**Background**

We supply work-handling equipment to builders of welding cells and to tank and pipe shops. They need a set of welding turning rolls: a powered stand and a free-running stand, whose wheels carry a pipe or vessel and turn it slowly under a welding head. We expect to sell 150 sets a year. It is a mid-priced product: cost matters, but a stop in the middle of a seam costs the user more.

**Goals**

- Carry 9,000 kg, shared evenly by both stands.
- Take round work from 350 to 2,500 mm in diameter.
- Turn it both ways at any surface speed from 120 to 900 mm/min, for whole shifts.
- Turn work whose centre of gravity lies up to 2 % of its diameter off its axis.
- Leave no marks on machined or stainless surfaces.
- Let the operator start, stop and set the speed while walking round the work.
- Let one person change the setting for another diameter with hand tools, with the work lifted off.

**Constraints**

- Supply: 220 V, three-phase.
- Electrical equipment to IEC 60204-1. An emergency stop must cut the drive, and resetting it must not start the work.
- Short vessels need the two lines of wheels as close as 800 mm.
- Wheel tops no more than 600 mm above the floor, for loading height.
- The powered stand may take up 2.8 m across the work's axis, at its widest setting and with its controls.
- No more than 850 kg for the set. Both stands are placed by crane and stand on a plain concrete floor.
- Indoor welding shop: grinding dust, spatter and stray welding current. Wheel bearings must need no regular greasing.

**Design reasoning**

**What 9 t asks of a wheel**

Each wheel carries 9,000 × 9.81 / 4 = 22.1 kN downward. The angle between the two wheels, seen from the work's centre, should lie between 45° (below that the work can roll out) and 90°. At 90° a wheel takes 22.1 × √2 = 31.2 kN radially, 22.1 kN of it outward. Pull on unbalanced work moves about 2 kN more onto one wheel, which the margins below cover.

Rolling resistance, taken as 2 % until tested, is 4 × 31.2 × 0.02 = 2.5 kN. The imbalance adds 88.3 × 0.04 = 3.5 kN. With wheels of 150 mm radius the total is 6.0 × 0.15 = 0.90 kN m.

**Design decisions**

1. **Brackets that move in steps.** Fixed wheels fail at one end of the range: set for 2,500 mm, they let a 350 mm pipe fall between them. Tilting four-wheel bogies would cover the range but double the wheels and bearings. A spindle would have to hold 22 kN outward at every bracket. So each bracket is bolted to two rows of holes at 112.5 mm pitch and moves 450 mm. Wheel spacing runs from 394 to 1,294 mm. A 350 mm pipe sits at 75° and a 2,500 mm vessel at 55°, and the ranges of neighbouring steps overlap.

2. **A sole that catches the load.** The wheel's axis is 196 mm above the rails. At 90° the load's line meets the rails 196 mm outward of the axis, and the sole reaches 198 mm, so with the work at rest the screws barely have to hold the bracket down. A drive's pull of 3 kN at the tread can add about 2 kN to each inner screw. Four M14 screws share the outward force at 5.5 kN each. The bracket is levered outward against them before tightening, which also squares the wheel.

3. **A loose tongue.** The frame is welded and its slot is not machined. A tongue of 177.5 mm in a slot of 180 mm brings the holes into line without jamming, and the screws do the locating.

4. **Frames of closed tube.** Two 150 × 75 × 5 tubes in S235 carry rails of 90 × 12 bright bar. The rails overhang the tubes by 60 mm, so the nuts can be reached from outside. Between end foot and middle foot the free span is 633 mm. The front beam takes 11.7 kN: 11.7 × 0.633 / 4 = 1.85 kN m, about 24 MPa. Should an uneven floor leave the middle foot unsupported, the innermost step gives 11.7 × 0.511 = 6.0 kN m, about 76 MPa. End plates with lifting eyes close the frames.

5. **Soft treads on iron cores.** Steel wheels would mark the work and lead welding current into the bearings. A 25 mm layer of cast polyurethane rubber, 90 Shore A, does neither. It should give about 2.5 mm under full load, to be tested. Pockets take some 28 kg out of each grey iron core; four solid ones would use up nearly all of the mass allowance.

6. **Shaft held on both sides.** The bearing centres are 220 mm apart. The wheel's load bends the 42CrMo4 shaft by 31.2 × 103 × 117 / 220 = 1,710 N m, about 94 MPa at the 60 mm seat's keyway. The notch there about triples that, to 280 MPa; quenched and tempered, the steel stands some 400. Sealed spherical roller bearings, 50 × 90 × 28, need no greasing and tolerate small errors of the welded bracket. They take up to 16.6 kN each, against a static rating of about 100. The front one locates. The rear one can float 2 mm.

7. **A drive on both front wheels.** One drive would need 900 N m, more than the 800 N m lasting rating of a size 100 worm gearbox. Two need 450 N m each. At 45° rolling resistance falls to 1.9 kN, and the grip needed is 5.4 / 47.8 = 0.11 of the load on the driven wheels.

8. **Motors across the work.** Two in-line reducer stages and a brake motor take 145 + 145 + 310 = 600 mm. Even if they began at the bracket's rear face, they would reach 728 mm from the frame's middle. At that height the idler brackets reach 144 mm forward, to their cover bolts. That makes 872 mm, more than the 800 mm allowed, with no air yet for the motor's fan. A worm gearbox turns the drive sideways, so its rearmost point, the hanging motor cable, is at 394 mm.

9. **1,290:1, with a torque limit.** A cycloidal reducer of 43:1 and a worm of 30:1 bring 1,400 rpm down to 1.09 rpm, or 1,020 mm/min at the tread; at 5 Hz, without load, it is about 110. The 0.55 kW motor could give 3.75 × 1,290 × 0.5 = 2,400 N m. Lasting use stays at a third of that, 800 N m, which is the gearbox's rating; the reserve also helps at 5 Hz, where the motor's own fan hardly cools it. Each motor has its own inverter, which limits it to 1,200 N m and trips after 2 s above 800. Both figures rest on a guessed efficiency of a half; it must be measured, and the limits set from it, before release. At the limit the gearbox key sees 53.3 kN / (96 × 3.0) = 185 MPa.

10. **A gearbox that hangs on the shaft.** Bolted rigidly to the bracket, it would fight the wheel bearings. Instead a 20 mm arm ends in a rubber bush 152 mm below the axis. The peak torque puts 1,200 / 0.152 = 7.9 kN on the bush. Its 40 mm post, loaded 66 mm from the cheek, sees 83 MPa from that. The moment goes into the rear cheek, which is 25 mm thick against 12 in front.

11. **Cabinet on the frame's end.** It travels with the frame on a welded shelf. It stands 45 mm forward of the frame's middle, so the right motor passes behind it with 22 mm to spare, and 120 mm out from the frame's end. At the widest setting the motor's end then stays 28 mm clear of the open door; with the cabinet 60 mm further in, it would block the door. A 2,500 mm vessel clears the roof by about 93 mm.

12. **Radio handset.** A wired pendant would trail round the work. The emergency stop is on the cabinet door. Through a safety relay it drops the contactor and opens both inverters' safe torque off inputs. A reset is accepted only with the handset's direction switch at off.

13. **A brake on each motor.** With only the worm to hold it, off-centre work could roll back by itself after a stop. So a spring-applied brake of 5 N m sits under each motor's fan cowl. The work pulls there with 3,500 × 0.15 / 1,290 = 0.41 N m at most, even if one motor has to hold it alone. The coil takes 220 V from behind the contactor, through the inverter's brake relay, so the brake closes at every stop, trip and loss of supply.

**How the pieces are made at 150 sets a year**

- Frames and brackets: sawn bar and tube, and laser-cut plate, welded in jigs. No dies to pay for.
- Bracket: the sole is milled after welding, then both bearing seats are bored from it, because welding would pull finished bores out of line.
- Bosses, covers, posts and spacers: turned. Shafts: turned, milled and ground.
- Wheel cores: sand cast, turned and broached; 600 a year pay for a pattern. Treads are poured round them in a mould.
- Cabinet: 1.5 mm DC01 sheet, cut, folded, welded and powder coated.
- Bought: motors, reducers, gearboxes, bearings, bushes, keys, circlips, switchgear, handset and fasteners.

**Cables**

- The supply and both motor cables enter through glands in the cabinet floor. Each motor cable also holds a screened pair for the brake.
- Motor cables are clipped to the rear beam and the shelf post, then hang in bights long enough for the brackets' travel.
- The idler has no wiring.

**Assembly and service**

1. Weld the frames: feet, beams, cross plates and end plates, then the deck, and last the rails, clamped against its edges. Add the cabinet's shelf to the powered one.
2. Weld the torque posts to the loose rear cheeks, weld the brackets, machine and paint.
3. Lower each wheel between its bosses and slide the keyed shaft through from the rear.
4. Add spacer, bearings, circlips and covers.
5. On driven brackets, add arm, gearbox, reducer and motor.
6. Set the brackets on the rails, lever them outward and tighten.
7. Screw on the cabinet, fit its pre-built mounting plate, hang the door and wire up.
8. Set the torque limits; test direction, stops, brakes and reset.

For service the motor and reducer unbolt outward. The gearbox comes off to the rear once its circlip and arm screws are out.

**Check against the brief**

- 9,000 kg: met by calculation for beams, shafts and bearings; welds and treads have still to be calculated, and the proof load to be tested.
- 350 to 2,500 mm: met, at 75° and 55°.
- 120 to 900 mm/min: met, about 110 without load at 5 Hz to 1,020 at the motor's rated load at 50 Hz. Speed is open loop, so slip under load is to be tested, as is the motors' heat over whole shifts at 5 Hz.
- 2 % off centre: met by calculation, 450 N m of 800 if both drives share evenly; sharing, grip and rolling resistance are to be tested. At rest the motors' brakes hold such work, with 5 N m each against 0.41; this is to be tested too.
- No marks: to be tested.
- Control while walking: provided; radio range to be tested.
- Setting by one person: to be tested. A driven bracket weighs about 149 kg and is moved with a pinch bar, the price of having no spindle.
- 220 V, three-phase: met, plug, inverters, motors and brakes are rated for it. IEC 60204-1, stop and reset: to be tested.
- Lines 800 mm apart: met, 394 + 229 = 623 mm possible.
- Height: met, 520 of 600 mm.
- Width: met, 1,252 + 1,352 = 2,604 of 2,800 mm.
- Mass: met, about 735 of 850 kg estimated.
- No regular greasing: met, bearings sealed for life.
- Dust, spatter and stray current: filter mats behind the louvres, sealed bearings and insulating treads; to be tested, with the cabinet's temperature.
- Crane and plain floor: four lifting eyes and flat feet on each frame; lifting to be tested.
- No stop in mid-seam: not shown. An inverter's trip or a lost radio link, as from flat handset cells, stops both drives; a cell warning and the trip settings have to be worked out.
- Cost: not costed; parts and hours must be priced before release.

Work may creep along its axis. The user trims that by shifting the idler frame. Unnoticed, it could walk off its wheels and fall, so a limit switch at each end of the work must stop both drives first. This need is missed: how the switches stand, how they are wired and how much creep they allow have to be worked out.

The model that follows doesn't have the end switches yet. It can't be released until they are in.

design.py (build123d, millimetres) builds the pieces and their assembly, and ends with product, the parts list, where each made piece names the folder of its shop programs. Its other words: bodies: what moves as one, the first standing still; joins: how the copies of a body hold; joints: a tree, each at 0 in the pose drawn; loose: taken away before the rest moves; couples: gears, screws, belts and cables; cables: drawn only; order: each copy with the way it comes from, and how far; show: about six seconds of the product at work; set: formed after fitting; carries: the load of its use; yearly: how many are made in a year; spec: the ratings, loads, sizes and flows of such a product; drives: what moves each axis; tools: tool points with their payload; tolerances: datums, sizes and fits that matter, by piece. Part 1 of 4:

FILE: design.py
"""Welding turning rolls for 9 t: a powered frame with its cabinet, and an idler frame behind it."""

import math
from functools import partial

from build123d import *


PAYLOAD = 9000  # kg

# Frames: x runs along a frame, y along the vessel
FRAME_L, FRAME_W = 1700, 360
IDLER_Y = 925  # where the idler frame is parked
FOOT_T, FOOT_L = 12, 142
MIDDLE_FOOT_L = 150
BEAM_H, BEAM_FACE = 150, 120  # height, and the outer face from the frame's middle
BEAM_W, BEAM_WALL, BEAM_R = 75, 5, 10  # rectangular tube
END_T = 15
BEAM_L = FRAME_L - 2 * END_T
BEAM_TOP = FOOT_T + BEAM_H
LUG_Y, LUG_R, LUG_HOLE = 175, 54, 45
RAIL_W, RAIL_T = 90, 12
RAIL_TOP = BEAM_TOP + RAIL_T
DECK_T, DECK_W = 5, FRAME_W - 2 * RAIL_W  # laid first, it spaces the rails, which are clamped against its edges for welding
CROSS_T, CROSS_H, CROSS_X = 10, 120, (-600, -200, 200, 600)  # plates between the beams
HOLE_FIRST, HOLE_PITCH, HOLE_COUNT, HOLE_Y, HOLE_D = 90, 112.5, 7, 155, 15.5  # setting holes, for M14
RAIL_HOLES = [side * (HOLE_FIRST + k * HOLE_PITCH) for side in (-1, 1) for k in range(HOLE_COUNT)]
TRAVEL = (HOLE_COUNT - 3) * HOLE_PITCH

# Shelf for the cabinet, of square tube
TUBE, TUBE_WALL, TUBE_R = 40, 4, 6
SHELF_L, SHELF_W, SHELF_FOOT, BRACE_ANGLE = 410, 300, 6, 30
POST_L = RAIL_TOP - TUBE - SHELF_FOOT
BRACE_L = (POST_L - TUBE / 2 / math.cos(math.radians(BRACE_ANGLE))) / math.sin(math.radians(BRACE_ANGLE))  # along its axis
CAP_T = 3  # closes an arm's end
ARM_L = SHELF_L - CAP_T
TIE_L, TIE_W, TIE_T, TIE_X = SHELF_W - 2 * TUBE, 40, 12, (1010, 1240)  # flat bars between the arms
TIE_SCREWS, TIE_EARTH = (-80, 80), -40  # M6 for the cabinet and for the frame's earth
VENT_D = 4.1  # lets the air out of a tube while it is welded shut

# Motor cables: clipped to the rear beam, under the rail's overhang, and to the rear shelf post
MOTOR_CABLE, CABLE_CLIP_X, BEAM_CABLE_Z, POST_CLIP_Z = 10, range(-700, 701, 350), 45, 70
P_CLIP_W, P_CLIP_T, P_CLIP_LINER, P_CLIP_SCREW, P_CLIP_END = 15, 1, 1.8, 14.5, 22
P_CLIP_AXIS = P_CLIP_T + P_CLIP_LINER + MOTOR_CABLE / 2
PAD_D, PAD_L = 25, 12  # welded on and tapped M6, under each clip and each corner of the mounting plate

# Brackets: x runs outward from the wheel's axis
WHEEL_X, WHEEL_Z = 197, 370
SOLE_IN, SOLE_OUT, SOLE_T = -142, 198, 15
TONGUE_T, TONGUE_PLAY, TONGUE_CHAMFER = 5, 1.25, 2  # play a side: the tongue guides an unbolted bracket loosely between the welded rails, and the screws square it
TONGUE_W = DECK_W - 2 * TONGUE_PLAY
SETTING_WASHER_T = 2.5
SOLE_HOLES = [(HOLE_FIRST - WHEEL_X + k * HOLE_PITCH, y) for k in (0, 2) for y in (-HOLE_Y, HOLE_Y)]
DRAIN_D, DRAINS = 9, [(x, y) for x in (-80, 136) for y in (-50, 50)]
CHEEK_FOOT = RAIL_TOP + SOLE_T - WHEEL_Z
CHEEK_R, CHEEK_KNEE, CHEEK_Y = 110, -120, 128  # crown, end of the upright inner edge, outer faces
FRONT_CHEEK_T, REAR_CHEEK_T = 12, 25
BACK_T, BACK_INSET, BACK_GAP = 8, 6, 58
BACK_W, BACK_H = 2 * CHEEK_Y - FRONT_CHEEK_T - REAR_CHEEK_T, CHEEK_R - CHEEK_FOOT - BACK_GAP
COVER_D, COVER_T, COVER_PCD, COVER_BOLT, COVER_WASHER_T = 132, 9, 106, 8, 2
COVER_SPIGOT, COVER_ROOM, COVER_RECESS, COVER_HOLE = 3, 80, 5, 51

# Wheel bearings: sealed spherical roller bearings BS2-2210-2RS, greased for life
BEARING_BORE, BEARING_OD, BEARING_B = 50, 90, 28
BEARING_PLAY, BEARING_FLOAT = 0.4, 2  # of the front one between cover and shoulder, and of the rear one before its cover
BOSS_D, BOSS_HOLE, BOSS_SHOULDER, BOSS_PLAY, WELD_CHAMFER = 140, 130, 80, 0.5, 4  # the outer weld is dressed flush under the cover
FRONT_BOSS = dict(cheek_t=FRONT_CHEEK_T, length=40, seat=COVER_SPIGOT + BEARING_B + BEARING_PLAY)  # locates its bearing
REAR_BOSS = dict(cheek_t=REAR_CHEEK_T, length=54, seat=None)  # bored through, so that its bearing floats
BOSS_TAP, BOSS_DRILL = 20, 24  # depths for the cover bolts
LEAD_IN = 1

# Wheels and shafts: z runs along the wheel's axis, from the frame's middle to the rear
WHEEL_D, WHEEL_W, TREAD_FACE, WHEEL_Y = 300, 150, 120, -8
CORE_D, RIM_BORE = 250, 224
HUB_D, WEB_T, CORE_DRAFT, CORE_FILLET = 96, 20, 3, 8
SEAT_D, SLIDING, JOURNAL_TIGHT = 60, 0.02, 0.015  # g6 in wheel and gearbox, which slide on over their keys; m6 under the bearings
COLLAR_D, COLLAR_T, SHOULDER_D, SEAT_CONE = 72, 5, 58, 8  # the cone lifts the wheel onto its seat
HUB_FRONT, HUB_REAR = WHEEL_Y - WHEEL_W / 2, WHEEL_Y + WHEEL_W / 2
FRONT_BEARING = -CHEEK_Y + COVER_SPIGOT + BEARING_B  # the bearings' inner faces
REAR_BEARING = CHEEK_Y - COVER_SPIGOT - BEARING_B - BEARING_FLOAT
JOURNAL_CLIP, CLIP_EDGE = dict(groove=47, slot=2.15, t=2), 6.5  # DIN 471 50 x 2
STUB_CLIP, STUB_CLIP_EDGE = dict(groove=42.5, slot=1.85, t=1.75), 9  # DIN 471 45 x 1.75
SHAFT_FRONT, SHAFT_REAR = FRONT_BEARING - BEARING_B - CLIP_EDGE, REAR_BEARING + BEARING_B + CLIP_EDGE
NECK_D, STUB_D, STUB_PLAY = 49.8, 45, 0.4  # the gearbox's hollow shaft, 45 H7, sits between the neck and a circlip
WHEEL_KEY = dict(b=18, h=11, length=110, shaft=7, hub=4.4)  # DIN 6885 A
STUB_KEY = dict(b=14, h=9, length=110, shaft=5.5, hub=3.8)  # DIN 6885 A
WHEEL_KEYWAY = WHEEL_KEY["b"] + 0.05  # D10
SPACER_BORE, SPACER_FLANGE, SPACER_FLANGE_T = 50.1, 76, 4
SPACER_L = HUB_FRONT - FRONT_BEARING

# Worm gearbox, size 100, 30:1
GEARBOX_Y, GEARBOX_D, WORM_DROP = 264, 208, 100
CASE_W, GEARBOX_W, PILOT_D, PILOT_H = 100, 120, 168, 6
GEARBOX_PCD, GEARBOX_SCREW_ANGLES = 188, (-105, -45, 45, 105)  # from straight up
BARREL_D, BARREL_END, INPUT_FACE, INPUT_D, INPUT_T = 112, -124, 150, 180, 14
MODULE, WORM_D, WORM_TURNS, WHEEL_TEETH, TEETH_W, BACKLASH = 5, 50, 6, 30, 32, 0.8
WORM_BEARING, WORM_BEARING_X = (45, 85, 19), 96  # 6209
OUTPUT_BEARING, OUTPUT_BEARING_Y, OUTPUT_SEAL = (65, 100, 18), 30, (65, 85, 10)  # 6013
WORM_SEAL = (45, 62, 8)
GEARBOX_FRONT = GEARBOX_Y - GEARBOX_W / 2
STUB_FROM, STUB_TO = GEARBOX_FRONT - PILOT_H, GEARBOX_FRONT + GEARBOX_W + PILOT_H + STUB_PLAY

# Torque arm: the gearbox hangs on the shaft alone, and a rubber bush under it takes the reaction, 7.9 kN at the peak
TORQUE_ARM_T, TORQUE_REACH, TORQUE_EYE = 20, 152, 74
BUSH_BORE, BUSH_SLEEVE, BUSH_D, BUSH_WALL, BUSH_TIGHT, BUSH_L, BUSH_W = 16, 32, 50, 2, 0.06, 44, 38
BUSH_Y = GEARBOX_FRONT - TORQUE_ARM_T / 2
TORQUE_POST_D, TORQUE_POST_L, TORQUE_POST_HOLE, TORQUE_POST_SPIGOT = 40, BUSH_Y - BUSH_L / 2 - CHEEK_Y, 25, 20
TORQUE_BOLT, TORQUE_TAP, TORQUE_DRILL = 16, 30, 36

# Cycloidal reducer, 43:1: z runs from the gearbox's input face toward the motor
REDUCER_L, RING_D, RING_FROM, RING_TO, RING_FLANGE_T = 145, 168, 66, 98, 8
REDUCER_FLANGE, REDUCER_FLANGE_T, REDUCER_PCD, REDUCER_SPIGOT = 146, 10, 126, 90
RING_SLOT_Z, RING_SLOT_W, RING_SLOT_DEEP = (71, 80, 89), 4.5, 9
RING_SLOTS = ((6, 48), (60, 82))  # from and to, in degrees from the level, in each quarter
LOBES, PIN_PCD, PIN_D, ECCENTRIC, DISC_T, DISC_Z = 43, 128, 6, 1, 12, (69, 83)
CARRIER_PINS, CARRIER_PCD, CARRIER_PIN_D, CARRIER_SHAFT, CAM_BORE, CAM_COLLAR = 8, 84, 16, 28, 46, 56
REDUCER_BEARING, REDUCER_BEARING_Z = (35, 72, 17), (12, 33, 108)  # 6207

# Motor, IEC frame 80 with flange B5: z runs from the flange's face toward the fan
MOTOR_FLANGE, MOTOR_FLANGE_T, MOTOR_PCD, MOTOR_SPIGOT = 200, 12, 165, 130
MOTOR_SHAFT, MOTOR_SHAFT_L, MOTOR_L = 19, 40, 310
FRAME_D, FIN_D, FIN_FROM, FIN_TO, COWL_D = 132, 158, 44, 166, 158
STATOR_D, ROTOR_D, STACK_FROM, STACK_TO, FAN_FROM, FAN_TO = 120, 74.5, 70, 140, 267, 295
MOTOR_BEARING, MOTOR_BEARING_Z = (20, 47, 14), (8, 170)  # 6204
BRAKE_FROM = MOTOR_BEARING_Z[1] + MOTOR_BEARING[2] + 5  # the rear shield's face, against which the brake's disc is pressed
BRAKE_D, BRAKE_L, BRAKE_DISC_D, BRAKE_DISC_T, BRAKE_GAP = 90, 36, 66, 8, 0.3
BOX_W, BOX_Z, BOX_FROM, BOX_TO, BOX_GLAND = 88, 92, 86, 122, 104
MOTOR_RPM = 1400
WHEEL_RPM = MOTOR_RPM / LOBES / WHEEL_TEETH  # 1.09 rpm, 1,020 mm/min at the tread

# Cabinet: x from its back to the door, y from its middle, z from its underside
CABINET_AT = (970, -45, RAIL_TOP)  # far enough out for the door to open past the right motor at the widest setting
CABINET_D, CABINET_W, CABINET_H = 322, 410, 508
SHEET, BEND_R = 1.5, 1.5
LIP, GUTTER, RELIEF = 20, 15, 2  # the doorway is folded inward, then forward against the gasket
DOOR_GAP, DOOR_D = 2, 19
DOOR_FACE = CABINET_D + DOOR_GAP + DOOR_D
LOUVRE_L, LOUVRE_W, LOUVRE_H, LOUVRE_PITCH, LOUVRE_Z, LOUVRES = 116, 16, 6, 24.5, 289, 6
LAMP_Y, LAMP_Z, STOP_Z, PANEL_HOLE = 45, 162, 93, 22.3  # on the door, from its middle
LATCH_AT, LATCH_L, LATCH_W, LATCH_AXIS = (-147, -5), 104, 28, 34
LATCH_CUT = (LATCH_W - 6, LATCH_L - 8)
HINGE_X, HINGE_Z, HINGE_OFF, DOOR_SWING = CABINET_D - 4, (80, CABINET_H - 80), 6, 120  # on the far side
KNUCKLE_D, KNUCKLE_L, HINGE_PIN, HINGE_LIFT = 10, 25, 6, 0.3
ISOLATOR_AT, AERIAL_GLAND_AT = (268, 330), (200, 470)  # on the far side
GLANDS, GLAND_HOLE, AERIAL_HOLE = [(x, 95) for x in (155, 205, 105)], 20.2, 12.2  # left motor, right motor and supply, in the floor between the ties
FLOOR_SCREWS = [(x - CABINET_AT[0], y - CABINET_AT[1]) for x in TIE_X for y in TIE_SCREWS]
FRAME_EARTH = (TIE_X[1] - CABINET_AT[0], TIE_EARTH - CABINET_AT[1])  # a bolt through the floor into the bare thread of a tie
MAT_W, MAT_H, MAT_T, MAT_FRAME, MAT_Z = 120, 145, 8, 10, LOUVRE_Z + (LOUVRES - 1) * LOUVRE_PITCH / 2  # dust filters behind the louvres, the only openings
FLOOR_STUD, DOOR_STUD, STUD_FLANGE_T = (285, 45), (140, -190), 1  # earth studs
WALL_CLIP, DOOR_CLIP = (262, 100), (150, 30)  # hold the door's wires
BIGHT_DROP, BIGHT_W, BIGHT_AHEAD = 70, 50, 40  # under the wall's clip the wires hang slack, for the door's whole swing
AERIAL_AT, HANDSET_AT, HANDSET_T = (218, 178), (52, 308), 45

# Name plates, each on four blind rivets
PLATE_T, RIVET_HOLE = 1.5, 4.1
FRAME_PLATE = dict(top=266, bottom=238, height=80, crown=12, belly=6, rivets=((120, 31), (110, -32)))
CABINET_PLATE = dict(top=176, bottom=158, height=54, crown=9, belly=4, rivets=((79, 20), (72, -20)))
FRAME_PLATE_AT, CABINET_PLATE_Z = (-16, 76), 461
RATING_L, RATING_W, RATING_AT = 120, 110, (100, 70)
RATING_RIVETS = [(i * (RATING_L / 2 - 8), j * (RATING_W / 2 - 8)) for i in (-1, 1) for j in (-1, 1)]

# Mounting plate and switchgear: x to the right and y up as seen through the door, z toward it
PANEL_W, PANEL_H, PANEL_T, PANEL_OFF = 356, 450, 4, SHEET + PAD_L
PANEL_SCREWS = [(i * (PANEL_W / 2 - 12), j * (PANEL_H / 2 - 12)) for i in (-1, 1) for j in (-1, 1)]
DIN_L, DIN_H, DIN_SCREWS = 200, 7.5, 184  # top-hat rail 35 x 7.5, EN 60715
TOP_ROW, MIDDLE_ROW, BOTTOM_ROW = 150, 25, -172
DIN_RAILS = [(70, TOP_ROW), (70, MIDDLE_ROW), (-60, BOTTOM_ROW)]
BREAKER = dict(at=(16, TOP_ROW), size=(54, 82, 72), poles=3, pitch=18, levers=46)
CONTROL_BREAKER = dict(at=(63, TOP_ROW), size=(36, 82, 72), poles=2, pitch=18, levers=28)
CONTACTOR = dict(at=(106, TOP_ROW), size=(45, 78, 84), poles=5, pitch=8.5)
SUPPLY = dict(at=(148, TOP_ROW), size=(35, 90, 58), poles=4, pitch=7.5)
SAFETY_RELAY = dict(at=(110, MIDDLE_ROW), size=(45, 87, 121), poles=8, pitch=5.5)
TERMINALS = [dict(at=(-100 + 8.2 * k, BOTTOM_ROW), size=(8, 48, 44), poles=1, pitch=8) for k in range(10)]
EARTH_TERMINALS = (3, 7, 8, 9)
INVERTERS = [dict(at=(x, 112), size=(68, 128, 110), poles=9, pitch=7, screws=[(u, v) for u in (-26, 26) for v in (-70, 70)]) for x in (-138, -68)]
FILTER = dict(at=(-137, -72), size=(56, 90, 42), poles=4, pitch=10, screws=[(-34, 0), (34, 0)])
RECEIVER = dict(at=(104, -160), size=(100, 76, 40), poles=6, pitch=14, screws=[(-56, 0), (56, 0)])
BOARD_AT, BOARD_L, BOARD_W, BOARD_T, BOARD_OFF = (25, -70), 130, 60, 1.6, 10
BOARD_HOLES = [(i * (BOARD_L / 2 - 5), j * (BOARD_W / 2 - 5)) for i in (-1, 1) for j in (-1, 1)]
BOARD_PITCH, BOARD_ROW = 5.08, 24
BOARD_TERMINALS = {name: (x, way * BOARD_ROW, poles) for way, row in (  # middle and number of poles
    (1, dict(J1=(-38, 6), J2=(-4, 6), J3=(25, 4), J4=(49, 2))),
    (-1, dict(J5=(-46, 2), J6=(BOARD_PITCH / 2 - 4, 7), J7=(25, 2), J8=(37, 2), J9=(49, 2)))) for name, (x, poles) in row.items()}
PANEL_M4 = [(device["at"][0] + x, device["at"][1] + y) for device in (*INVERTERS, FILTER, RECEIVER) for x, y in device["screws"]]
DIN_M4 = [(x + side * DIN_SCREWS / 2, y) for x, y in DIN_RAILS for side in (-1, 1)]
PANEL_M3 = [(BOARD_AT[0] + x, BOARD_AT[1] + y) for x, y in BOARD_HOLES]
PLUG_AT = (930, 600)  # the supply plug lies behind the cabinet

CUT = Mode.SUBTRACT
TAP_DRILL = {3: 2.5, 4: 3.3, 6: 5, 8: 6.8, 10: 8.5, 16: 14}


def rod(d, z0, z1, mode=Mode.ADD):
    with Locations((0, 0, (z0 + z1) / 2)):
        Cylinder(d / 2, abs(z1 - z0), mode=mode)


def block(x0, x1, y0, y1, z0, z1, mode=Mode.ADD):
    with Locations(((x0 + x1) / 2, (y0 + y1) / 2, (z0 + z1) / 2)):
        Box(abs(x1 - x0), abs(y1 - y0), abs(z1 - z0), mode=mode)


def half_section(points):
    """The half section of a round piece, from (diameter, z) corners."""
    with BuildSketch(Plane.XZ) as section:
        Polygon(*[(d / 2, z) for d, z in points], align=None)
    return section.sketch


def ring_section(inside, outside, z0, z1):
    return half_section([(inside, z0), (outside, z0), (outside, z1), (inside, z1)])


def hexagon(across, z):
    with BuildSketch(Plane.XY.offset(z)) as section:
        RegularPolygon(across / 2, 6, major_radius=False)
    return section.sketch


def rounded(width, height, radius, z, at=(0, 0)):
    with BuildSketch(Plane.XY.offset(z)) as section:
        with Locations(at):
            RectangleRounded(width, height, radius)
    return section.sketch


def blind_hole(d, depth):
    """Drilled down from z = 0, ending in the drill's point."""
    rod(d, -depth, 0, CUT)
    with Locations((0, 0, -depth)):
        Cone(0, d / 2, 0.3 * d, align=(Align.CENTER, Align.CENTER, Align.MAX), mode=CUT)


def tapped_hole(size, tap_depth, drill_depth):
    rod(size, -tap_depth, 0, CUT)
    blind_hole(TAP_DRILL[size], drill_depth)


def polar(diameter, angles):
    return [(diameter / 2 * math.cos(math.radians(a)), diameter / 2 * math.sin(math.radians(a))) for a in angles]


def bolt_circle(diameter, count, start=0):
    return polar(diameter, [start + 360 * k / count for k in range(count)])


def plate_rivets(plate):
    return [(side * x, y) for x, y in plate["rivets"] for side in (-1, 1)]


def folded(plane, corners):
    """The section of bent cabinet sheet, from the corners of its middle line."""
    with BuildSketch(plane) as section:
        with BuildLine():
            FilletPolyline(*corners, radius=BEND_R + SHEET / 2)
        trace(line_width=SHEET)
    return section.sketch


# ---------------------------------------------------------------- frames

BEAM_RIVETS = [(FRAME_PLATE_AT[0] + x, FRAME_PLATE_AT[1] - FOOT_T - BEAM_H / 2 + z) for x, z in plate_rivets(FRAME_PLATE)]


def make_beam():
    with BuildPart() as beam:
        with BuildSketch(Plane.YZ):
            RectangleRounded(BEAM_W, BEAM_H, BEAM_R)
            RectangleRounded(BEAM_W - 2 * BEAM_WALL, BEAM_H - 2 * BEAM_WALL, BEAM_R - BEAM_WALL, mode=CUT)
        extrude(amount=BEAM_L / 2, both=True)
        with BuildSketch(Plane.XZ):  # for the name plate's rivets; turned inward on the other beams, where they vent the tube
            with Locations(*BEAM_RIVETS):
                Circle(RIVET_HOLE / 2)
        extrude(amount=BEAM_W, mode=CUT)
    return beam.part


RAIL_HOLE_Y = HOLE_Y - (FRAME_W - RAIL_W) / 2


def make_rail():
    with BuildPart() as rail:
        with BuildSketch():
            Rectangle(FRAME_L, RAIL_W)
            with Locations(*[(x, RAIL_HOLE_Y) for x in RAIL_HOLES]):
                Circle(HOLE_D / 2, mode=CUT)
        extrude(amount=RAIL_T)
    return rail.part


def flat_plate(length, width, thickness):
    with BuildPart() as plate:
        with BuildSketch():
            Rectangle(length, width)
        extrude(amount=thickness / 2, both=True)
    return plate.part


def make_deck():
    return flat_plate(FRAME_L, DECK_W, DECK_T)


def make_end_foot():
    return flat_plate(FOOT_L, FRAME_W, FOOT_T)


def make_middle_foot():
    return flat_plate(MIDDLE_FOOT_L, 2 * BEAM_FACE, FOOT_T)


def make_cross_plate():
    return flat_plate(2 * (BEAM_FACE - BEAM_W), CROSS_H, CROSS_T)


def touching(point, centre, radius, way):
    """Where a line from the point touches the circle; way is 1 or -1 for the two tangents."""
    dx, dy = point[0] - centre[0], point[1] - centre[1]
    angle = math.atan2(dy, dx) + way * math.acos(radius / math.hypot(dx, dy))
    return centre[0] + radius * math.cos(angle), centre[1] + radius * math.sin(angle)


def make_end_plate():
    centre, heel = (LUG_Y, BEAM_H - LUG_R), (FRAME_W / 2, 0)
    flank = touching(heel, centre, LUG_R, 1)
    with BuildPart() as plate:
        with BuildSketch():
            with BuildLine():
                Polyline((0, 0), heel, flank)
                ThreePointArc(flank, (LUG_Y + LUG_R, centre[1]), (LUG_Y, BEAM_H))
                Line((LUG_Y, BEAM_H), (0, BEAM_H))
                mirror(about=Plane.YZ)
            make_face()
            with Locations(centre, (-LUG_Y, centre[1])):
                Circle(LUG_HOLE / 2, mode=CUT)  # for a shackle
        extrude(amount=END_T / 2, both=True)
    return plate.part


def shelf_tube(length, start=0, end=0):
    """Square tube along x; its ends are mitred about z."""
    with BuildPart() as tube:
        with BuildSketch(Plane.YZ):
            RectangleRounded(TUBE, TUBE, TUBE_R)
            RectangleRounded(TUBE - 2 * TUBE_WALL, TUBE - 2 * TUBE_WALL, TUBE_R - TUBE_WALL, mode=CUT)
        extrude(amount=length / 2 + TUBE, both=True)
        for x, mitre, keep in ((-length / 2, start, Keep.TOP), (length / 2, end, Keep.BOTTOM)):
            split(bisect_by=Plane((x, 0, 0), z_dir=(1, -math.tan(math.radians(mitre)), 0)), keep=keep)
    return tube.part


BRACE_MITRES = (BRACE_ANGLE, BRACE_ANGLE - 90)


def vented(tube):
    with BuildPart() as part:
        add(tube)
        with Locations(Plane.XZ):
            rod(VENT_D, 0, TUBE, CUT)
    return part.part


def make_shelf_arm():
    return vented(shelf_tube(ARM_L))


def make_shelf_cap():
    with BuildPart() as cap:
        extrude(rounded(TUBE, TUBE, TUBE_R, 0), CAP_T)
    return cap.part


def make_shelf_post():
    return shelf_tube(POST_L)


def make_shelf_brace():
    return vented(shelf_tube(BRACE_L, *BRACE_MITRES))


def make_shelf_tie():
    with BuildPart() as tie:
        Box(TIE_L, TIE_W, TIE_T)
        with Locations(*[(x, 0) for x in (*TIE_SCREWS, TIE_EARTH)]):
            Hole(6 / 2)  # M6
    return tie.part


def tapped_pad():
    with BuildPart() as pad:
        rod(PAD_D, 0, PAD_L)
        Hole(6 / 2)  # M6
    return pad.part


def make_clip_pad():
    return tapped_pad()


# ---------------------------------------------------------------- brackets

def make_sole():
    with BuildPart() as sole:
        block(SOLE_IN, SOLE_OUT, -FRAME_W / 2, FRAME_W / 2, 0, SOLE_T)
        block(SOLE_IN, SOLE_OUT, -TONGUE_W / 2, TONGUE_W / 2, -TONGUE_T, 0)
        chamfer(sole.edges().filter_by(Axis.X).group_by(Axis.Z)[0], TONGUE_CHAMFER)
        with Locations(*SOLE_HOLES):
            Hole(HOLE_D / 2)
        with Locations(*DRAINS):
            Hole(DRAIN_D / 2)
    return sole.part


def cheek(thickness, holes=()):
    knee = (SOLE_IN, CHEEK_KNEE)
    flank = touching(knee, (0, 0), CHEEK_R, -1)
    with BuildPart() as plate:
        with BuildSketch():
            with BuildLine():
                Polyline((0, CHEEK_R), (SOLE_OUT, CHEEK_R), (SOLE_OUT, CHEEK_FOOT), (SOLE_IN, CHEEK_FOOT), knee, flank)
                RadiusArc(flank, (0, CHEEK_R), CHEEK_R)
            make_face()
            for at, d in (((0, 0), BOSS_HOLE), *holes):
                with Locations(at):
                    Circle(d / 2, mode=CUT)
        extrude(amount=thickness / 2, both=True)
    return plate.part


def make_front_cheek():
    return cheek(FRONT_CHEEK_T)


def make_rear_cheek():
    """The small hole takes the torque post of a driven bracket"""
    return cheek(REAR_CHEEK_T, [((0, -TORQUE_REACH), TORQUE_POST_HOLE)])


def make_back_plate():
    return flat_plate(BACK_W, BACK_H, BACK_T)


def bearing_boss(cheek_t, length, seat):
    """Its outer face lies on z = 0. The bearing's seat is H7."""
    bore = [(BOSS_SHOULDER, -length), (BOSS_SHOULDER, -seat), (BEARING_OD, -seat)] if seat else [(BEARING_OD, -length)]
    with BuildPart() as boss:
        revolve(half_section([
            (BEARING_OD + 2 * LEAD_IN, 0), (BOSS_HOLE - BOSS_PLAY - 2 * WELD_CHAMFER, 0), (BOSS_HOLE - BOSS_PLAY, -WELD_CHAMFER), (BOSS_HOLE - BOSS_PLAY, -cheek_t),
            (BOSS_D, -cheek_t), (BOSS_D, LEAD_IN - length), (BOSS_D - 2 * LEAD_IN, -length), *bore, (BEARING_OD, -LEAD_IN)]), Axis.Z)
        with Locations(*bolt_circle(COVER_PCD, 4)):
            tapped_hole(COVER_BOLT, BOSS_TAP, BOSS_DRILL)
    return boss.part


def make_front_boss():
    return bearing_boss(**FRONT_BOSS)


def make_rear_boss():
    return bearing_boss(**REAR_BOSS)


SPIGOT_D = BEARING_OD - 0.08


def make_bearing_cover():
    with BuildPart() as cover:
        revolve(half_section([
            (0, COVER_T), (COVER_D - 2 * LEAD_IN, COVER_T), (COVER_D, COVER_T - LEAD_IN), (COVER_D, 0), (SPIGOT_D, 0),
            (SPIGOT_D, LEAD_IN / 2 - COVER_SPIGOT), (SPIGOT_D - LEAD_IN, -COVER_SPIGOT), (COVER_ROOM, -COVER_SPIGOT),
            (COVER_ROOM, COVER_RECESS), (0, COVER_RECESS)]), Axis.Z)
        with Locations(*bolt_circle(COVER_PCD, 4)):
            Hole((COVER_BOLT + 1) / 2)
    return cover.part


def make_drive_cover():
    """A bearing cover that lets the drive shaft out"""
    with BuildPart() as cover:
        add(make_bearing_cover())
        Hole(COVER_HOLE / 2)
    return cover.part


TORQUE_POST_SPIGOT_D = TORQUE_POST_HOLE - BOSS_PLAY


def make_torque_post():
    """Welded all round to the rear cheek, whose face lies on z = 0, before the cheek goes onto the sole"""
    with BuildPart() as post:
        revolve(half_section([
            (0, -TORQUE_POST_SPIGOT), (TORQUE_POST_SPIGOT_D - 2 * LEAD_IN, -TORQUE_POST_SPIGOT), (TORQUE_POST_SPIGOT_D, LEAD_IN - TORQUE_POST_SPIGOT), (TORQUE_POST_SPIGOT_D, 0),
            (TORQUE_POST_D, 0), (TORQUE_POST_D, TORQUE_POST_L - LEAD_IN), (TORQUE_POST_D - 2 * LEAD_IN, TORQUE_POST_L), (0, TORQUE_POST_L)]), Axis.Z)
        with Locations((0, 0, TORQUE_POST_L)):
            tapped_hole(TORQUE_BOLT, TORQUE_TAP, TORQUE_DRILL)
    return post.part


TORQUE_BORES = (((0, 0), PILOT_D), ((-TORQUE_REACH, 0), BUSH_D))


def make_torque_arm():
    """It sits on the pilot of the gearbox's front cover, whose face lies on z = 0, with x up."""
    slant = 90 + math.degrees(math.asin((GEARBOX_D - TORQUE_EYE) / 2 / TORQUE_REACH))
    with BuildPart() as arm:
        with BuildSketch():
            Circle(GEARBOX_D / 2)
            with Locations((-TORQUE_REACH, 0)):
                Circle(TORQUE_EYE / 2)
            Polygon(*polar(GEARBOX_D, (-slant, slant)), *[(x - TORQUE_REACH, y) for x, y in polar(TORQUE_EYE, (slant, -slant))], align=None)
            for at, d in TORQUE_BORES:
                with Locations(at):
                    Circle(d / 2, mode=CUT)
            with Locations(*polar(GEARBOX_PCD, GEARBOX_SCREW_ANGLES)):
                Circle(10 / 2, mode=CUT)  # M10
        extrude(amount=-TORQUE_ARM_T)
        chamfer([edge for edge in arm.edges().group_by(Axis.Z)[-1].filter_by(GeomType.CIRCLE) if round(2 * edge.radius) in (PILOT_D, BUSH_D)], LEAD_IN / 2)
    return arm.part


# ---------------------------------------------------------------- wheels

def core_pocket(stock=0):
    """The cast hollow between hub and rim on the +z side, drawn on through the machining stock."""
    slope, deep = math.tan(math.radians(CORE_DRAFT)), (WHEEL_W - WEB_T) / 2
    with BuildSketch(Plane.XZ) as pocket:
        Polygon((HUB_D / 2 + deep * slope, WEB_T / 2), (RIM_BORE / 2 - deep * slope, WEB_T / 2),
                (RIM_BORE / 2 + stock * slope, WHEEL_W / 2 + stock), (HUB_D / 2 - stock * slope, WHEEL_W / 2 + stock), align=None)
        fillet(pocket.vertices().group_by(Axis.Y)[0], CORE_FILLET)
    return pocket.sketch


def make_wheel_core():
    half = WHEEL_W / 2
    with BuildPart() as core:
        revolve(half_section([
            (SEAT_D + 2 * LEAD_IN, -half), (CORE_D, -half), (CORE_D, half), (SEAT_D + 2 * LEAD_IN, half),
            (SEAT_D, half - LEAD_IN), (SEAT_D, LEAD_IN - half)]), Axis.Z)
        revolve(core_pocket(), Axis.Z, mode=CUT)
        revolve(mirror(core_pocket(), Plane.XY, mode=Mode.PRIVATE), Axis.Z, mode=CUT)
        block(0, SEAT_D / 2 + WHEEL_KEY["hub"], -WHEEL_KEYWAY / 2, WHEEL_KEYWAY / 2, -half, half, CUT)
    return core.part


def make_tread():
    """Polyurethane, cured on the core while a mandrel through its bore centres it in the mould."""
    with BuildPart() as tread:
        rod(WHEEL_D, -WHEEL_W / 2, WHEEL_W / 2)
        fillet(tread.edges().filter_by(GeomType.CIRCLE), (WHEEL_W - TREAD_FACE) / 2)
        Hole(CORE_D / 2)
    return tread.part


JOURNAL_D, SHAFT_SEAT_D, SHAFT_STUB_D = BEARING_BORE + JOURNAL_TIGHT, SEAT_D - SLIDING, STUB_D - SLIDING
SEAT_FROM, STUB_END = HUB_FRONT + 2, STUB_TO + STUB_CLIP_EDGE


def shaft_outline(driven):
    """(diameter, z) from the front end to the rear one."""
    c = LEAD_IN
    outline = [(JOURNAL_D - 2 * c, SHAFT_FRONT), (JOURNAL_D, SHAFT_FRONT + c), (JOURNAL_D, SEAT_FROM), (SHAFT_SEAT_D, SEAT_FROM + SEAT_CONE),
               (SHAFT_SEAT_D, HUB_REAR), (COLLAR_D, HUB_REAR), (COLLAR_D, HUB_REAR + COLLAR_T), (SHOULDER_D, HUB_REAR + COLLAR_T),
               (SHOULDER_D, REAR_BEARING), (JOURNAL_D, REAR_BEARING), (JOURNAL_D, SHAFT_REAR - c)]
    if not driven:
        return outline + [(JOURNAL_D - 2 * c, SHAFT_REAR)]
    return outline + [(NECK_D, SHAFT_REAR), (NECK_D, STUB_FROM), (SHAFT_STUB_D, STUB_FROM), (SHAFT_STUB_D, STUB_END - 2 * c), (SHAFT_STUB_D - 2 * c, STUB_END)]


def clip_grooves(driven):
    """Each circlip, and the z at which its groove begins."""
    return [(JOURNAL_CLIP, FRONT_BEARING - BEARING_B - JOURNAL_CLIP["slot"]), (JOURNAL_CLIP, REAR_BEARING + BEARING_B)] + [(STUB_CLIP, STUB_TO)] * driven


def keyways(driven):
    """Each key, the z of its middle, and the height of its floor over the axis."""
    return [(WHEEL_KEY, WHEEL_Y, SEAT_D / 2 - WHEEL_KEY["shaft"])] + [(STUB_KEY, GEARBOX_Y, STUB_D / 2 - STUB_KEY["shaft"])] * driven


def key_place(z, floor):
    return Plane((floor, 0, z), x_dir=(0, 0, 1), z_dir=(1, 0, 0)).location


def wheel_shaft(driven):
    outline = shaft_outline(driven)
    with BuildPart() as shaft:
        revolve(half_section([(0, outline[0][1]), *outline, (0, outline[-1][1])]), Axis.Z)
        for clip, z in clip_grooves(driven):
            revolve(ring_section(clip["groove"], SEAT_D, z, z + clip["slot"]), Axis.Z, mode=CUT)
        for key, z, floor in keyways(driven):
            with BuildSketch(key_place(z, floor)):
                SlotOverall(key["length"], key["b"])
            extrude(amount=key["h"], mode=CUT)
    return shaft.part


def make_drive_shaft():
    return wheel_shaft(True)


def make_idler_shaft():
    return wheel_shaft(False)


def make_spacer():
    """Slides on between the hub (z = 0) and the front bearing."""
    with BuildPart() as spacer:
        revolve(half_section([
            (SPACER_BORE + LEAD_IN, 0), (SPACER_FLANGE, 0), (SPACER_FLANGE, SPACER_FLANGE_T), (SHOULDER_D, SPACER_FLANGE_T), (SHOULDER_D, SPACER_L),
            (SPACER_BORE + LEAD_IN, SPACER_L), (SPACER_BORE, SPACER_L - LEAD_IN / 2), (SPACER_BORE, LEAD_IN / 2)]), Axis.Z)
    return spacer.part


# ---------------------------------------------------------------- cabinet

CORNER = BEND_R + SHEET  # outside radius of every fold
LOUVRE_AT = [(CABINET_D / 2, LOUVRE_Z + k * LOUVRE_PITCH) for k in range(LOUVRES)]


def louvre_hood():
    """Open along its lower edge; it rises from z = 0."""
    with BuildPart() as hood:
        with BuildSketch(Plane.YZ):
            Polygon((-LOUVRE_W / 2, 0), (LOUVRE_W / 2, 0), (-LOUVRE_W / 2, LOUVRE_H), align=None)
        extrude(amount=LOUVRE_L / 2, both=True)
        with BuildSketch(Plane.XZ):
            Trapezoid(LOUVRE_L, LOUVRE_H, 45, align=(Align.CENTER, Align.MIN))
        extrude(amount=LOUVRE_W, both=True, mode=Mode.INTERSECT)
    return hood.part


def side_wall(side, x, z):
    """A place on the outside of the near (-1) or far (1) wall, with y up."""
    return Plane((x, side * CABINET_W / 2, z), x_dir=(-side, 0, 0), z_dir=(0, side, 0)).location


def make_cabinet_shell():
    x0, x1, y, hood = SHEET / 2, CABINET_D - SHEET / 2, (CABINET_W - SHEET) / 2, louvre_hood()
    half = [(CABINET_D + GUTTER, y - LIP + SHEET), (x1, y - LIP + SHEET), (x1, y), (x0, y)]
    with BuildPart() as shell:
        extrude(folded(Plane.XY.offset(SHEET), [(u, -v) for u, v in half] + half[::-1]), CABINET_H - 2 * SHEET, dir=(0, 0, 1))
        with Locations((CABINET_D, 0, 0), (CABINET_D, 0, CABINET_H)):  # the door's flanges pass over the gutter's ends
            Box(2 * GUTTER, CABINET_W - 2 * (LIP - CORNER), 2 * (LIP - SHEET), mode=CUT)
        with Locations(*[side_wall(side, *at) for side in (-1, 1) for at in LOUVRE_AT]):
            add(hood)
            with Locations((0, 0, -SHEET)):
                add(hood, mode=CUT)
        with Locations(*[side_wall(-1, CABINET_D / 2 + x, CABINET_PLATE_Z + z) for x, z in plate_rivets(CABINET_PLATE)]):
            rod(RIVET_HOLE, -SHEET, 0, CUT)
        for at, d in ((ISOLATOR_AT, PANEL_HOLE), (AERIAL_GLAND_AT, AERIAL_HOLE)):
            with Locations(side_wall(1, *at)):
                rod(d, -SHEET, 0, CUT)
    return shell.part


LIP_W = CABINET_W - 2 * LIP - 1
RELIEF_DEEP = CORNER + SHEET
ROOF_HOLES = [((RATING_AT[0] + x, RATING_AT[1] + y), RIVET_HOLE) for x, y in RATING_RIVETS]
FLOOR_HOLES = [(at, 6.6) for at in (*FLOOR_SCREWS, FRAME_EARTH)] + [(at, GLAND_HOLE) for at in GLANDS]


def end_sheet(way, holes):
    """Roof (way -1) or floor (1): its outer face lies on z = 0, and its lip is folded into the doorway. The reliefs are filled when the seams are welded."""
    with BuildPart() as sheet:
        with BuildSketch():
            RectangleRounded(CABINET_D, CABINET_W, CORNER, align=(Align.MIN, Align.CENTER))
            with Locations((CABINET_D, 0)):
                Rectangle(2 * RELIEF_DEEP, LIP_W + 2 * RELIEF, mode=CUT)
            for at, d in holes:
                with Locations(at):
                    Circle(d / 2, mode=CUT)
        extrude(amount=way * SHEET)
        x, root, edge = CABINET_D - SHEET / 2, way * SHEET / 2, way * (LIP - SHEET / 2)
        extrude(folded(Plane.XZ, [(CABINET_D - RELIEF_DEEP, root), (x, root), (x, edge), (CABINET_D + GUTTER, edge)]), LIP_W / 2, both=True)
    return sheet.part


def make_cabinet_roof():
    return end_sheet(-1, ROOF_HOLES)


def make_cabinet_floor():
    return end_sheet(1, FLOOR_HOLES)


DOOR_HOLES = [(-LAMP_Y, LAMP_Z), (LAMP_Y, LAMP_Z), (0, STOP_Z)]


def make_door():
    """A tray: its face lies on z = 0, with x to the right and y up."""
    with BuildPart() as door:
        for plane, across, along in ((Plane.XZ, CABINET_W, CABINET_H), (Plane.YZ, CABINET_H, CABINET_W)):
            edge = (across - SHEET) / 2
            extrude(folded(plane, [(-edge, -DOOR_D), (-edge, -SHEET / 2), (edge, -SHEET / 2), (edge, -DOOR_D)]), along / 2 - CORNER, both=True)
        with BuildSketch():
            with Locations(*DOOR_HOLES):
                Circle(PANEL_HOLE / 2)
            with Locations(LATCH_AT):
                RectangleRounded(*LATCH_CUT, 2)
        extrude(amount=-SHEET, mode=CUT)
    return door.part


def make_plate_standoff():
    return tapped_pad()


def make_mounting_plate():
    with BuildPart() as plate:
        with BuildSketch():
            RectangleRounded(PANEL_W, PANEL_H, 4)
            for holes, d in ((PANEL_SCREWS, 7), (PANEL_M4 + DIN_M4, 4), (PANEL_M3, 3)):
                with Locations(*holes):
                    Circle(d / 2, mode=CUT)
        extrude(amount=-PANEL_T)
    return plate.part


def name_plate(plate):
    top, bottom, half = plate["top"] / 2, plate["bottom"] / 2, plate["height"] / 2
    with BuildPart() as sign:
        with BuildSketch() as outline:
            with BuildLine():
                ThreePointArc((-top, half), (0, half + plate["crown"]), (top, half))
                Line((top, half), (bottom, -half))
                ThreePointArc((bottom, -half), (0, -half - plate["belly"]), (-bottom, -half))
                Line((-bottom, -half), (-top, half))
            make_face()
            fillet(outline.vertices(), 2)
            with Locations(*plate_rivets(plate)):
                Circle(RIVET_HOLE / 2, mode=CUT)
        extrude(amount=PLATE_T)
    return sign.part


def make_frame_name_plate():
    return name_plate(FRAME_PLATE)


def make_cabinet_name_plate():
    return name_plate(CABINET_PLATE)


def make_rating_plate():
    with BuildPart() as plate:
        with BuildSketch():
            RectangleRounded(RATING_L, RATING_W, 3)
            with Locations(*RATING_RIVETS):
                Circle(RIVET_HOLE / 2, mode=CUT)
        extrude(amount=PLATE_T)
    return plate.part


def make_relay_board():
    """Shares out the 24 V and the receiver's commands, and bars the reset while a direction is set"""
    with BuildPart() as board:
        with BuildSketch():
            RectangleRounded(BOARD_L, BOARD_W, 2)
            with Locations(*BOARD_HOLES):
                Circle(1.6, mode=CUT)
        extrude(amount=BOARD_T)
    return board.part


# ---------------------------------------------------------------- standard parts

def cap_screw(d, length):
    """ISO 4762."""
    head, key = {10: (16, 8), 14: (21, 12)}[d]
    with BuildPart() as screw:
        revolve(half_section([(0, -length), (d - 1.2, -length), (d, 0.6 - length), (d, 0), (head, 0), (head, 0.9 * d), (head - 0.18 * d, d), (0, d)]), Axis.Z)
        extrude(hexagon(key, d), -0.55 * d, mode=CUT)
    return screw.part


def hex_bolt(d, length):
    """ISO 4017."""
    across, high = {6: (10, 4), 8: (13, 5.3), 16: (24, 10)}[d]
    with BuildPart() as bolt:
        extrude(hexagon(across, 0), high)
        revolve(half_section([(0, 0), (1.16 * across, 0), (1.16 * across, high - 0.6), (across, high), (0, high)]), Axis.Z, mode=Mode.INTERSECT)
        revolve(half_section([(0, -length), (d - 1.2, -length), (d, 0.6 - length), (d, 0), (0, 0)]), Axis.Z)
    return bolt.part


def pan_screw(d, length):
    """ISO 7045."""
    head, high = {3: (5.6, 2.4), 4: (8, 3.1), 6: (12, 4.6)}[d]
    with BuildPart() as screw:
        rod(head, 0, high)
        fillet(screw.edges().sort_by(Axis.Z)[-1], high / 2)
        rod(d, -length, 0)
        with PolarLocations(0, 2, angular_range=180):
            block(-d / 2, d / 2, -d / 10, d / 10, high / 2, high, CUT)
    return screw.part


def hex_nut(d):
    """ISO 4032."""
    across, high = {6: (10, 5.2), 14: (21, 12.8)}[d]
    with BuildPart() as nut:
        extrude(hexagon(across, 0), high)
        revolve(half_section([(d, 0), (across, 0), (1.16 * across, high / 10), (1.16 * across, 0.9 * high), (across, high), (d, high)]), Axis.Z, mode=Mode.INTERSECT)
    return nut.part


def make_locking_nut():
    """ISO 7040 M6."""
    with BuildPart() as nut:
        add(hex_nut(6))
        revolve(half_section([(6, 5.2), (9.4, 5.2), (9.4, 6.3), (8, 7), (6, 7)]), Axis.Z)
    return nut.part


def make_cover_washer():
    """DIN 127 B M8, pressed flat."""
    with BuildPart() as washer:
        rod(14.8, 0, COVER_WASHER_T)
        Hole(8.8 / 2)
        block(0, 8, -0.2, 0.2, 0, COVER_WASHER_T, CUT)
    return washer.part


def ring(bore, outside, width):
    with BuildPart() as part:
        rod(outside, 0, width)
        Hole(bore / 2)
    return part.part


def parallel_key(key):
    with BuildPart() as part:
        with BuildSketch():
            SlotOverall(key["length"], key["b"])
        extrude(amount=key["h"])
        chamfer(part.edges().group_by(Axis.Z)[0] + part.edges().group_by(Axis.Z)[-1], 0.5)
    return part.part


def shaft_circlip(groove, t, **_):
    inner = groove / 2
    with BuildPart() as clip:
        with BuildSketch():
            with Locations((0, 1)):
                Circle(inner + 4.1)
            with Locations((0, -inner - 2)):
                RectangleRounded(16.3, 9, 1.5)
            Circle(inner, mode=CUT)
            Rectangle(6.3, groove, align=(Align.CENTER, Align.MAX), mode=CUT)
            with Locations((-5.6, -inner - 3.5), (5.6, -inner - 3.5)):
                Circle(1.25, mode=CUT)
        extrude(amount=t)
    return clip.part


def bush_layer(bore, outside, length):
    """Sleeve, rubber or shell of the torque arm's bonded bush, about its middle."""
    with BuildPart() as layer:
        rod(outside, -length / 2, length / 2)
        Hole(bore / 2)
    return layer.part


def shaft_seal(bore, outside, width):
    """Its open side faces the grease, at +z."""
    with BuildPart() as seal:
        revolve(half_section([
            (outside - 1, 0), (outside, 0.8), (outside, width), (outside - 5, width), (outside - 5, 2.2), (bore + 5, 2.2), (bore + 5, width - 0.5),
            (bore + 3, width - 0.5), (bore, width - 2), (bore, width - 2.6), (bore + 3, 2.2), (bore + 3, 0)]), Axis.Z)
    return seal.part


RACEWAY_R, ROLLER_D, ROLLER_L, ROLLER_TILT, ROLLERS = 40.5, 9.6, 8, 8, 18


def make_wheel_bearing_outer_ring():
    """With its two seals."""
    with BuildPart() as outer:
        rod(BEARING_OD, 0, BEARING_B)
        chamfer(outer.edges().filter_by(GeomType.CIRCLE), 1)
        with Locations((0, 0, BEARING_B / 2)):
            Sphere(RACEWAY_R, mode=CUT)
        for z in (0.5, BEARING_B - 2):
            revolve(ring_section(SHOULDER_D + 0.2, 2 * RACEWAY_R, z, z + 1.5), Axis.Z)
    return outer.part


def make_wheel_bearing_inner_ring():
    """With its two rows of rollers."""
    reach = math.sqrt((RACEWAY_R - 0.03) ** 2 - (ROLLER_L / 2) ** 2) - ROLLER_D / 2
    with BuildPart() as inner:
        revolve(half_section([
            (BEARING_BORE + 2, 0), (SHOULDER_D, 0), (SHOULDER_D, 2.5), (60, 2.5), (63, BEARING_B / 2), (60, BEARING_B - 2.5), (SHOULDER_D, BEARING_B - 2.5), (SHOULDER_D, BEARING_B),
            (BEARING_BORE + 2, BEARING_B), (BEARING_BORE, BEARING_B - 1), (BEARING_BORE, 1)]), Axis.Z)
        with Locations(*[Pos(0, 0, BEARING_B / 2) * Rot(0, 0, (k + row / 4) * 360 / ROLLERS) * Rot(0, row * ROLLER_TILT, 0) * Pos(reach, 0, 0) for row in (-1, 1) for k in range(ROLLERS)]):
            Cylinder(ROLLER_D / 2, ROLLER_L)
    return inner.part


def ball_bearing_outer(bore, outside, width):
    ball, pitch = 0.3 * (outside - bore), (outside + bore) / 2
    with BuildPart() as outer:
        add(ring(pitch + 0.6 * ball, outside, width))
        with Locations((0, 0, width / 2)):
            Torus(pitch / 2, ball / 2 + 0.05, mode=CUT)
    return outer.part


def ball_bearing_inner(bore, outside, width):
    """With its balls."""
    ball, pitch = 0.3 * (outside - bore), (outside + bore) / 2
    with BuildPart() as inner:
        add(ring(bore, pitch - 0.6 * ball, width))
        with Locations(*[Pos(0, 0, width / 2) * Rot(0, 0, 40 * k + 20) * Pos(pitch / 2, 0, 0) for k in range(9)]):
            Sphere(ball / 2)
    return inner.part


def blind_rivet(grip):
    with BuildPart() as rivet:
        revolve(half_section([(0, 0.6), (2.4, 0.6), (2.4, 1.7), (5.4, 1.4), (8.4, 0.6), (8.4, 0), (4, 0), (4, -grip), (5.8, -grip), (5.8, -grip - 1.6), (4.2, -grip - 4), (0, -grip - 4)]), Axis.Z)
    return rivet.part


def cable_gland(thread, across, high, cable):
    """Seats on z = 0; its thread points to -z."""
    with BuildPart() as gland:
        rod(across - 1, 0, high)
        fillet(gland.edges().sort_by(Axis.Z)[-1], across / 5)
        extrude(hexagon(across, 0), 0.22 * high)
        extrude(hexagon(across, 0.28 * high), 0.36 * high)
        rod(thread, -8, 0)
        Hole(cable / 2)
    return gland.part


def lock_nut(thread, across):
    """Behind a cabinet sheet whose face lies on z = 0."""
    with BuildPart() as nut:
        extrude(hexagon(across, -SHEET), -5)
        Hole(thread / 2)
    return nut.part


def make_weld_stud():
    with BuildPart() as stud:
        rod(7.5, 0, STUD_FLANGE_T)
        rod(6, STUD_FLANGE_T, 12)
    return stud.part

def make_cable_clip_band():
    """A P-clip, drawn shut: its hole lies on the z axis, and the cable runs along y."""
    with BuildPart() as band:
        with BuildSketch():
            with Locations((P_CLIP_END / 2 - P_CLIP_SCREW, 0)):
                RectangleRounded(P_CLIP_END, P_CLIP_W, 3)
            Circle(3.2, mode=CUT)
        extrude(amount=2 * P_CLIP_T)
        with Locations(Pos(-P_CLIP_SCREW, 0, P_CLIP_AXIS) * Plane.XZ.location):
            rod(2 * P_CLIP_AXIS, -P_CLIP_W / 2, P_CLIP_W / 2)
            rod(MOTOR_CABLE + 2 * P_CLIP_LINER, -P_CLIP_W / 2, P_CLIP_W / 2, CUT)
    return band.part


def make_cable_clip_liner():
    with BuildPart() as liner:
        with Locations(Pos(-P_CLIP_SCREW, 0, P_CLIP_AXIS) * Plane.XZ.location):
            rod(MOTOR_CABLE + 2 * P_CLIP_LINER, -P_CLIP_W / 2 - 1.2, P_CLIP_W / 2 + 1.2)
            rod(MOTOR_CABLE, -P_CLIP_W, P_CLIP_W, CUT)
    return liner.part


EYE_T, WASHER_T = 0.8, 0.5  # a ring terminal, and a wave washer pressed flat


def make_ring_terminal():
    with BuildPart() as terminal:
        rod(12, 0, EYE_T)
        block(0, 12, -2.5, 2.5, 0, EYE_T)
        with Locations(Pos(0, 0, 2.6) * Plane.YZ.location):
            rod(5, 11, 22)
            rod(3, 14, 22, CUT)
        Hole(3.2)
    return terminal.part


def make_board_standoff():
    with BuildPart() as standoff:
        extrude(hexagon(5.5, 0), BOARD_OFF)
        rod(3, -6, 0)
        rod(3, BOARD_OFF - 6, BOARD_OFF, CUT)
    return standoff.part


# ---------------------------------------------------------------- worm gearbox (bought

OUTPUT_AXIS = Plane((0, 0, 0), x_dir=(0, 0, 1), z_dir=(0, 1, 0)).location  # z along the wheel's axis, x up
WORM_AXIS = Plane((0, 0, -WORM_DROP), x_dir=(0, 1, 0), z_dir=(1, 0, 0)).location  # z toward the motor, y up
CHAMBER_D, WORM_PITCH = 170, math.pi * MODULE
WORM_BEARING_END = WORM_BEARING_X + WORM_BEARING[2]


def make_gearbox_case():
    with BuildPart() as case:
        with BuildSketch(Plane.XZ):
            Circle(GEARBOX_D / 2)
            Rectangle(GEARBOX_D - 8, WORM_DROP, align=(Align.CENTER, Align.MAX))
        extrude(amount=CASE_W / 2, both=True)
        fillet(case.edges().filter_by(GeomType.CIRCLE), 3)
        with Locations(WORM_AXIS):
            rod(BARREL_D - 14, BARREL_END, INPUT_FACE - INPUT_T)
            rod(BARREL_D, BARREL_END, -GEARBOX_D / 2)
            rod(BARREL_D, GEARBOX_D / 2, INPUT_FACE - INPUT_T)
            rod(INPUT_D, INPUT_FACE - INPUT_T, INPUT_FACE)
            block(-3, 3, 0, INPUT_D / 2 - 8, GEARBOX_D / 2 - 12, INPUT_FACE - INPUT_T)  # rib behind the flange
            rod(WORM_D + 26, BARREL_END, WORM_BEARING_X, CUT)
            rod(WORM_BEARING[1], BARREL_END, -WORM_BEARING_X, CUT)
            rod(WORM_BEARING[1], WORM_BEARING_X, WORM_BEARING_END, CUT)
            rod(WORM_SEAL[1], WORM_BEARING_END, INPUT_FACE, CUT)
            rod(REDUCER_SPIGOT, INPUT_FACE - 5, INPUT_FACE, CUT)
            with Locations(*bolt_circle(REDUCER_PCD, 4, 45)):
                rod(8, INPUT_FACE - INPUT_T, INPUT_FACE, CUT)
        with Locations(OUTPUT_AXIS):
            rod(CHAMBER_D, -CASE_W, CASE_W, CUT)
            with Locations(*polar(GEARBOX_PCD, GEARBOX_SCREW_ANGLES)):
                rod(11, -CASE_W, CASE_W, CUT)
        rod(32, GEARBOX_D / 2 - 6, GEARBOX_D / 2 + 3)  # seat of the breather plug
        rod(16, CHAMBER_D / 2 - 4, GEARBOX_D / 2 + 3, CUT)
    return case.part


def make_gearbox_plug():
    with BuildPart() as plug:
        rod(16, -12, 0)
        extrude(hexagon(19, 0), 5)
    return plug.part


def make_gearbox_cover():
    """Carries an output bearing and its seal; z runs outward from the gearbox's middle."""
    _, outside, width = OUTPUT_BEARING
    inner, face = OUTPUT_BEARING_Y, GEARBOX_W / 2
    with BuildPart() as cover:
        revolve(half_section([
            (outside, inner), (outside + 14, inner), (outside + 20, CASE_W / 2 - 6), (CHAMBER_D, CASE_W / 2 - 6), (CHAMBER_D, CASE_W / 2), (GEARBOX_D, CASE_W / 2),
            (GEARBOX_D, face), (PILOT_D - 0.06, face), (PILOT_D - 0.06, face + PILOT_H - 1), (PILOT_D - 2, face + PILOT_H), (PILOT_D - 16, face + PILOT_H),
            (PILOT_D - 22, face - 4), (outside + 10, face - 4), (outside + 4, face + PILOT_H), (OUTPUT_SEAL[1], face + PILOT_H), (OUTPUT_SEAL[1], inner + width), (outside, inner + width)]), Axis.Z)
        with Locations(*polar(GEARBOX_PCD, GEARBOX_SCREW_ANGLES)):
            Hole(5.5)
    return cover.part


def make_gearbox_end_cap():
    with BuildPart() as cap:
        rod(BARREL_D, BARREL_END - 8, BARREL_END)
        rod(WORM_BEARING[1], BARREL_END, -WORM_BEARING_END - 0.25)
        rod(WORM_BEARING[1] - 12, BARREL_END, -WORM_BEARING_END, CUT)
        for x, y in bolt_circle(BARREL_D - 14, 4, 45):
            extrude(hexagon(10, BARREL_END - 8).moved(Pos(x, y)), -4)
    return cap.part


RIM_BOLTS = bolt_circle(96, 6)


def make_worm_wheel_hub():
    """The hollow output shaft, with the bolts of the bronze rim."""
    end = GEARBOX_W / 2 + PILOT_H
    with BuildPart() as hub:
        revolve(half_section([
            (STUB_D + 2, -end), (OUTPUT_BEARING[0], -end), (OUTPUT_BEARING[0], -OUTPUT_BEARING_Y), (76, -OUTPUT_BEARING_Y), (76, -12), (112, -12), (112, 0), (76, 0),
            (76, OUTPUT_BEARING_Y), (OUTPUT_BEARING[0], OUTPUT_BEARING_Y), (OUTPUT_BEARING[0], end), (STUB_D + 2, end), (STUB_D, end - 1), (STUB_D, 1 - end)]), Axis.Z)
        block(0, STUB_D / 2 + STUB_KEY["hub"], -STUB_KEY["b"] / 2, STUB_KEY["b"] / 2, -end, end, CUT)
        with Locations(*RIM_BOLTS):
            rod(8, 0, 10)
        for x, y in RIM_BOLTS:
            extrude(hexagon(13, 10).moved(Pos(x, y)), 6)
    return hub.part


def make_worm_wheel_rim():
    pitch_r, angle = MODULE * WHEEL_TEETH / 2, math.radians(20)
    involute = lambda a: math.tan(a) - a
    half = lambda r: (WORM_PITCH / 2 - BACKLASH / 2) / (2 * pitch_r) + involute(angle) - involute(math.acos(min(pitch_r * math.cos(angle) / r, 1)))
    radii = (pitch_r - 1.2 * MODULE, pitch_r - 0.1 * MODULE, pitch_r + MODULE)
    twist = math.degrees(TEETH_W * MODULE / WORM_D / pitch_r)
    with BuildSketch() as teeth:
        with BuildLine():
            middles = [2 * math.pi * k / WHEEL_TEETH - math.radians(twist / 2) for k in range(WHEEL_TEETH)]
            flanks = [[(r * math.cos(m + way * half(r)), r * math.sin(m + way * half(r))) for r in radii[::-way]] for m in middles for way in (-1, 1)]
            for flank, following in zip(flanks, flanks[1:] + flanks[:1]):
                ThreePointArc(*flank)
                Line(flank[-1], following[0])
        make_face()
    with BuildPart() as rim:
        add(Solid.extrude_linear_with_rotation(teeth.face(), (0, 0, 0), (0, 0, TEETH_W), twist).moved(Pos(0, 0, -TEETH_W / 2)))
        rod(112, -TEETH_W, 0, CUT)
        rod(116, 10, TEETH_W, CUT)
        Hole(38)
        with Locations(*RIM_BOLTS):
            Hole(4)
    return rim.part
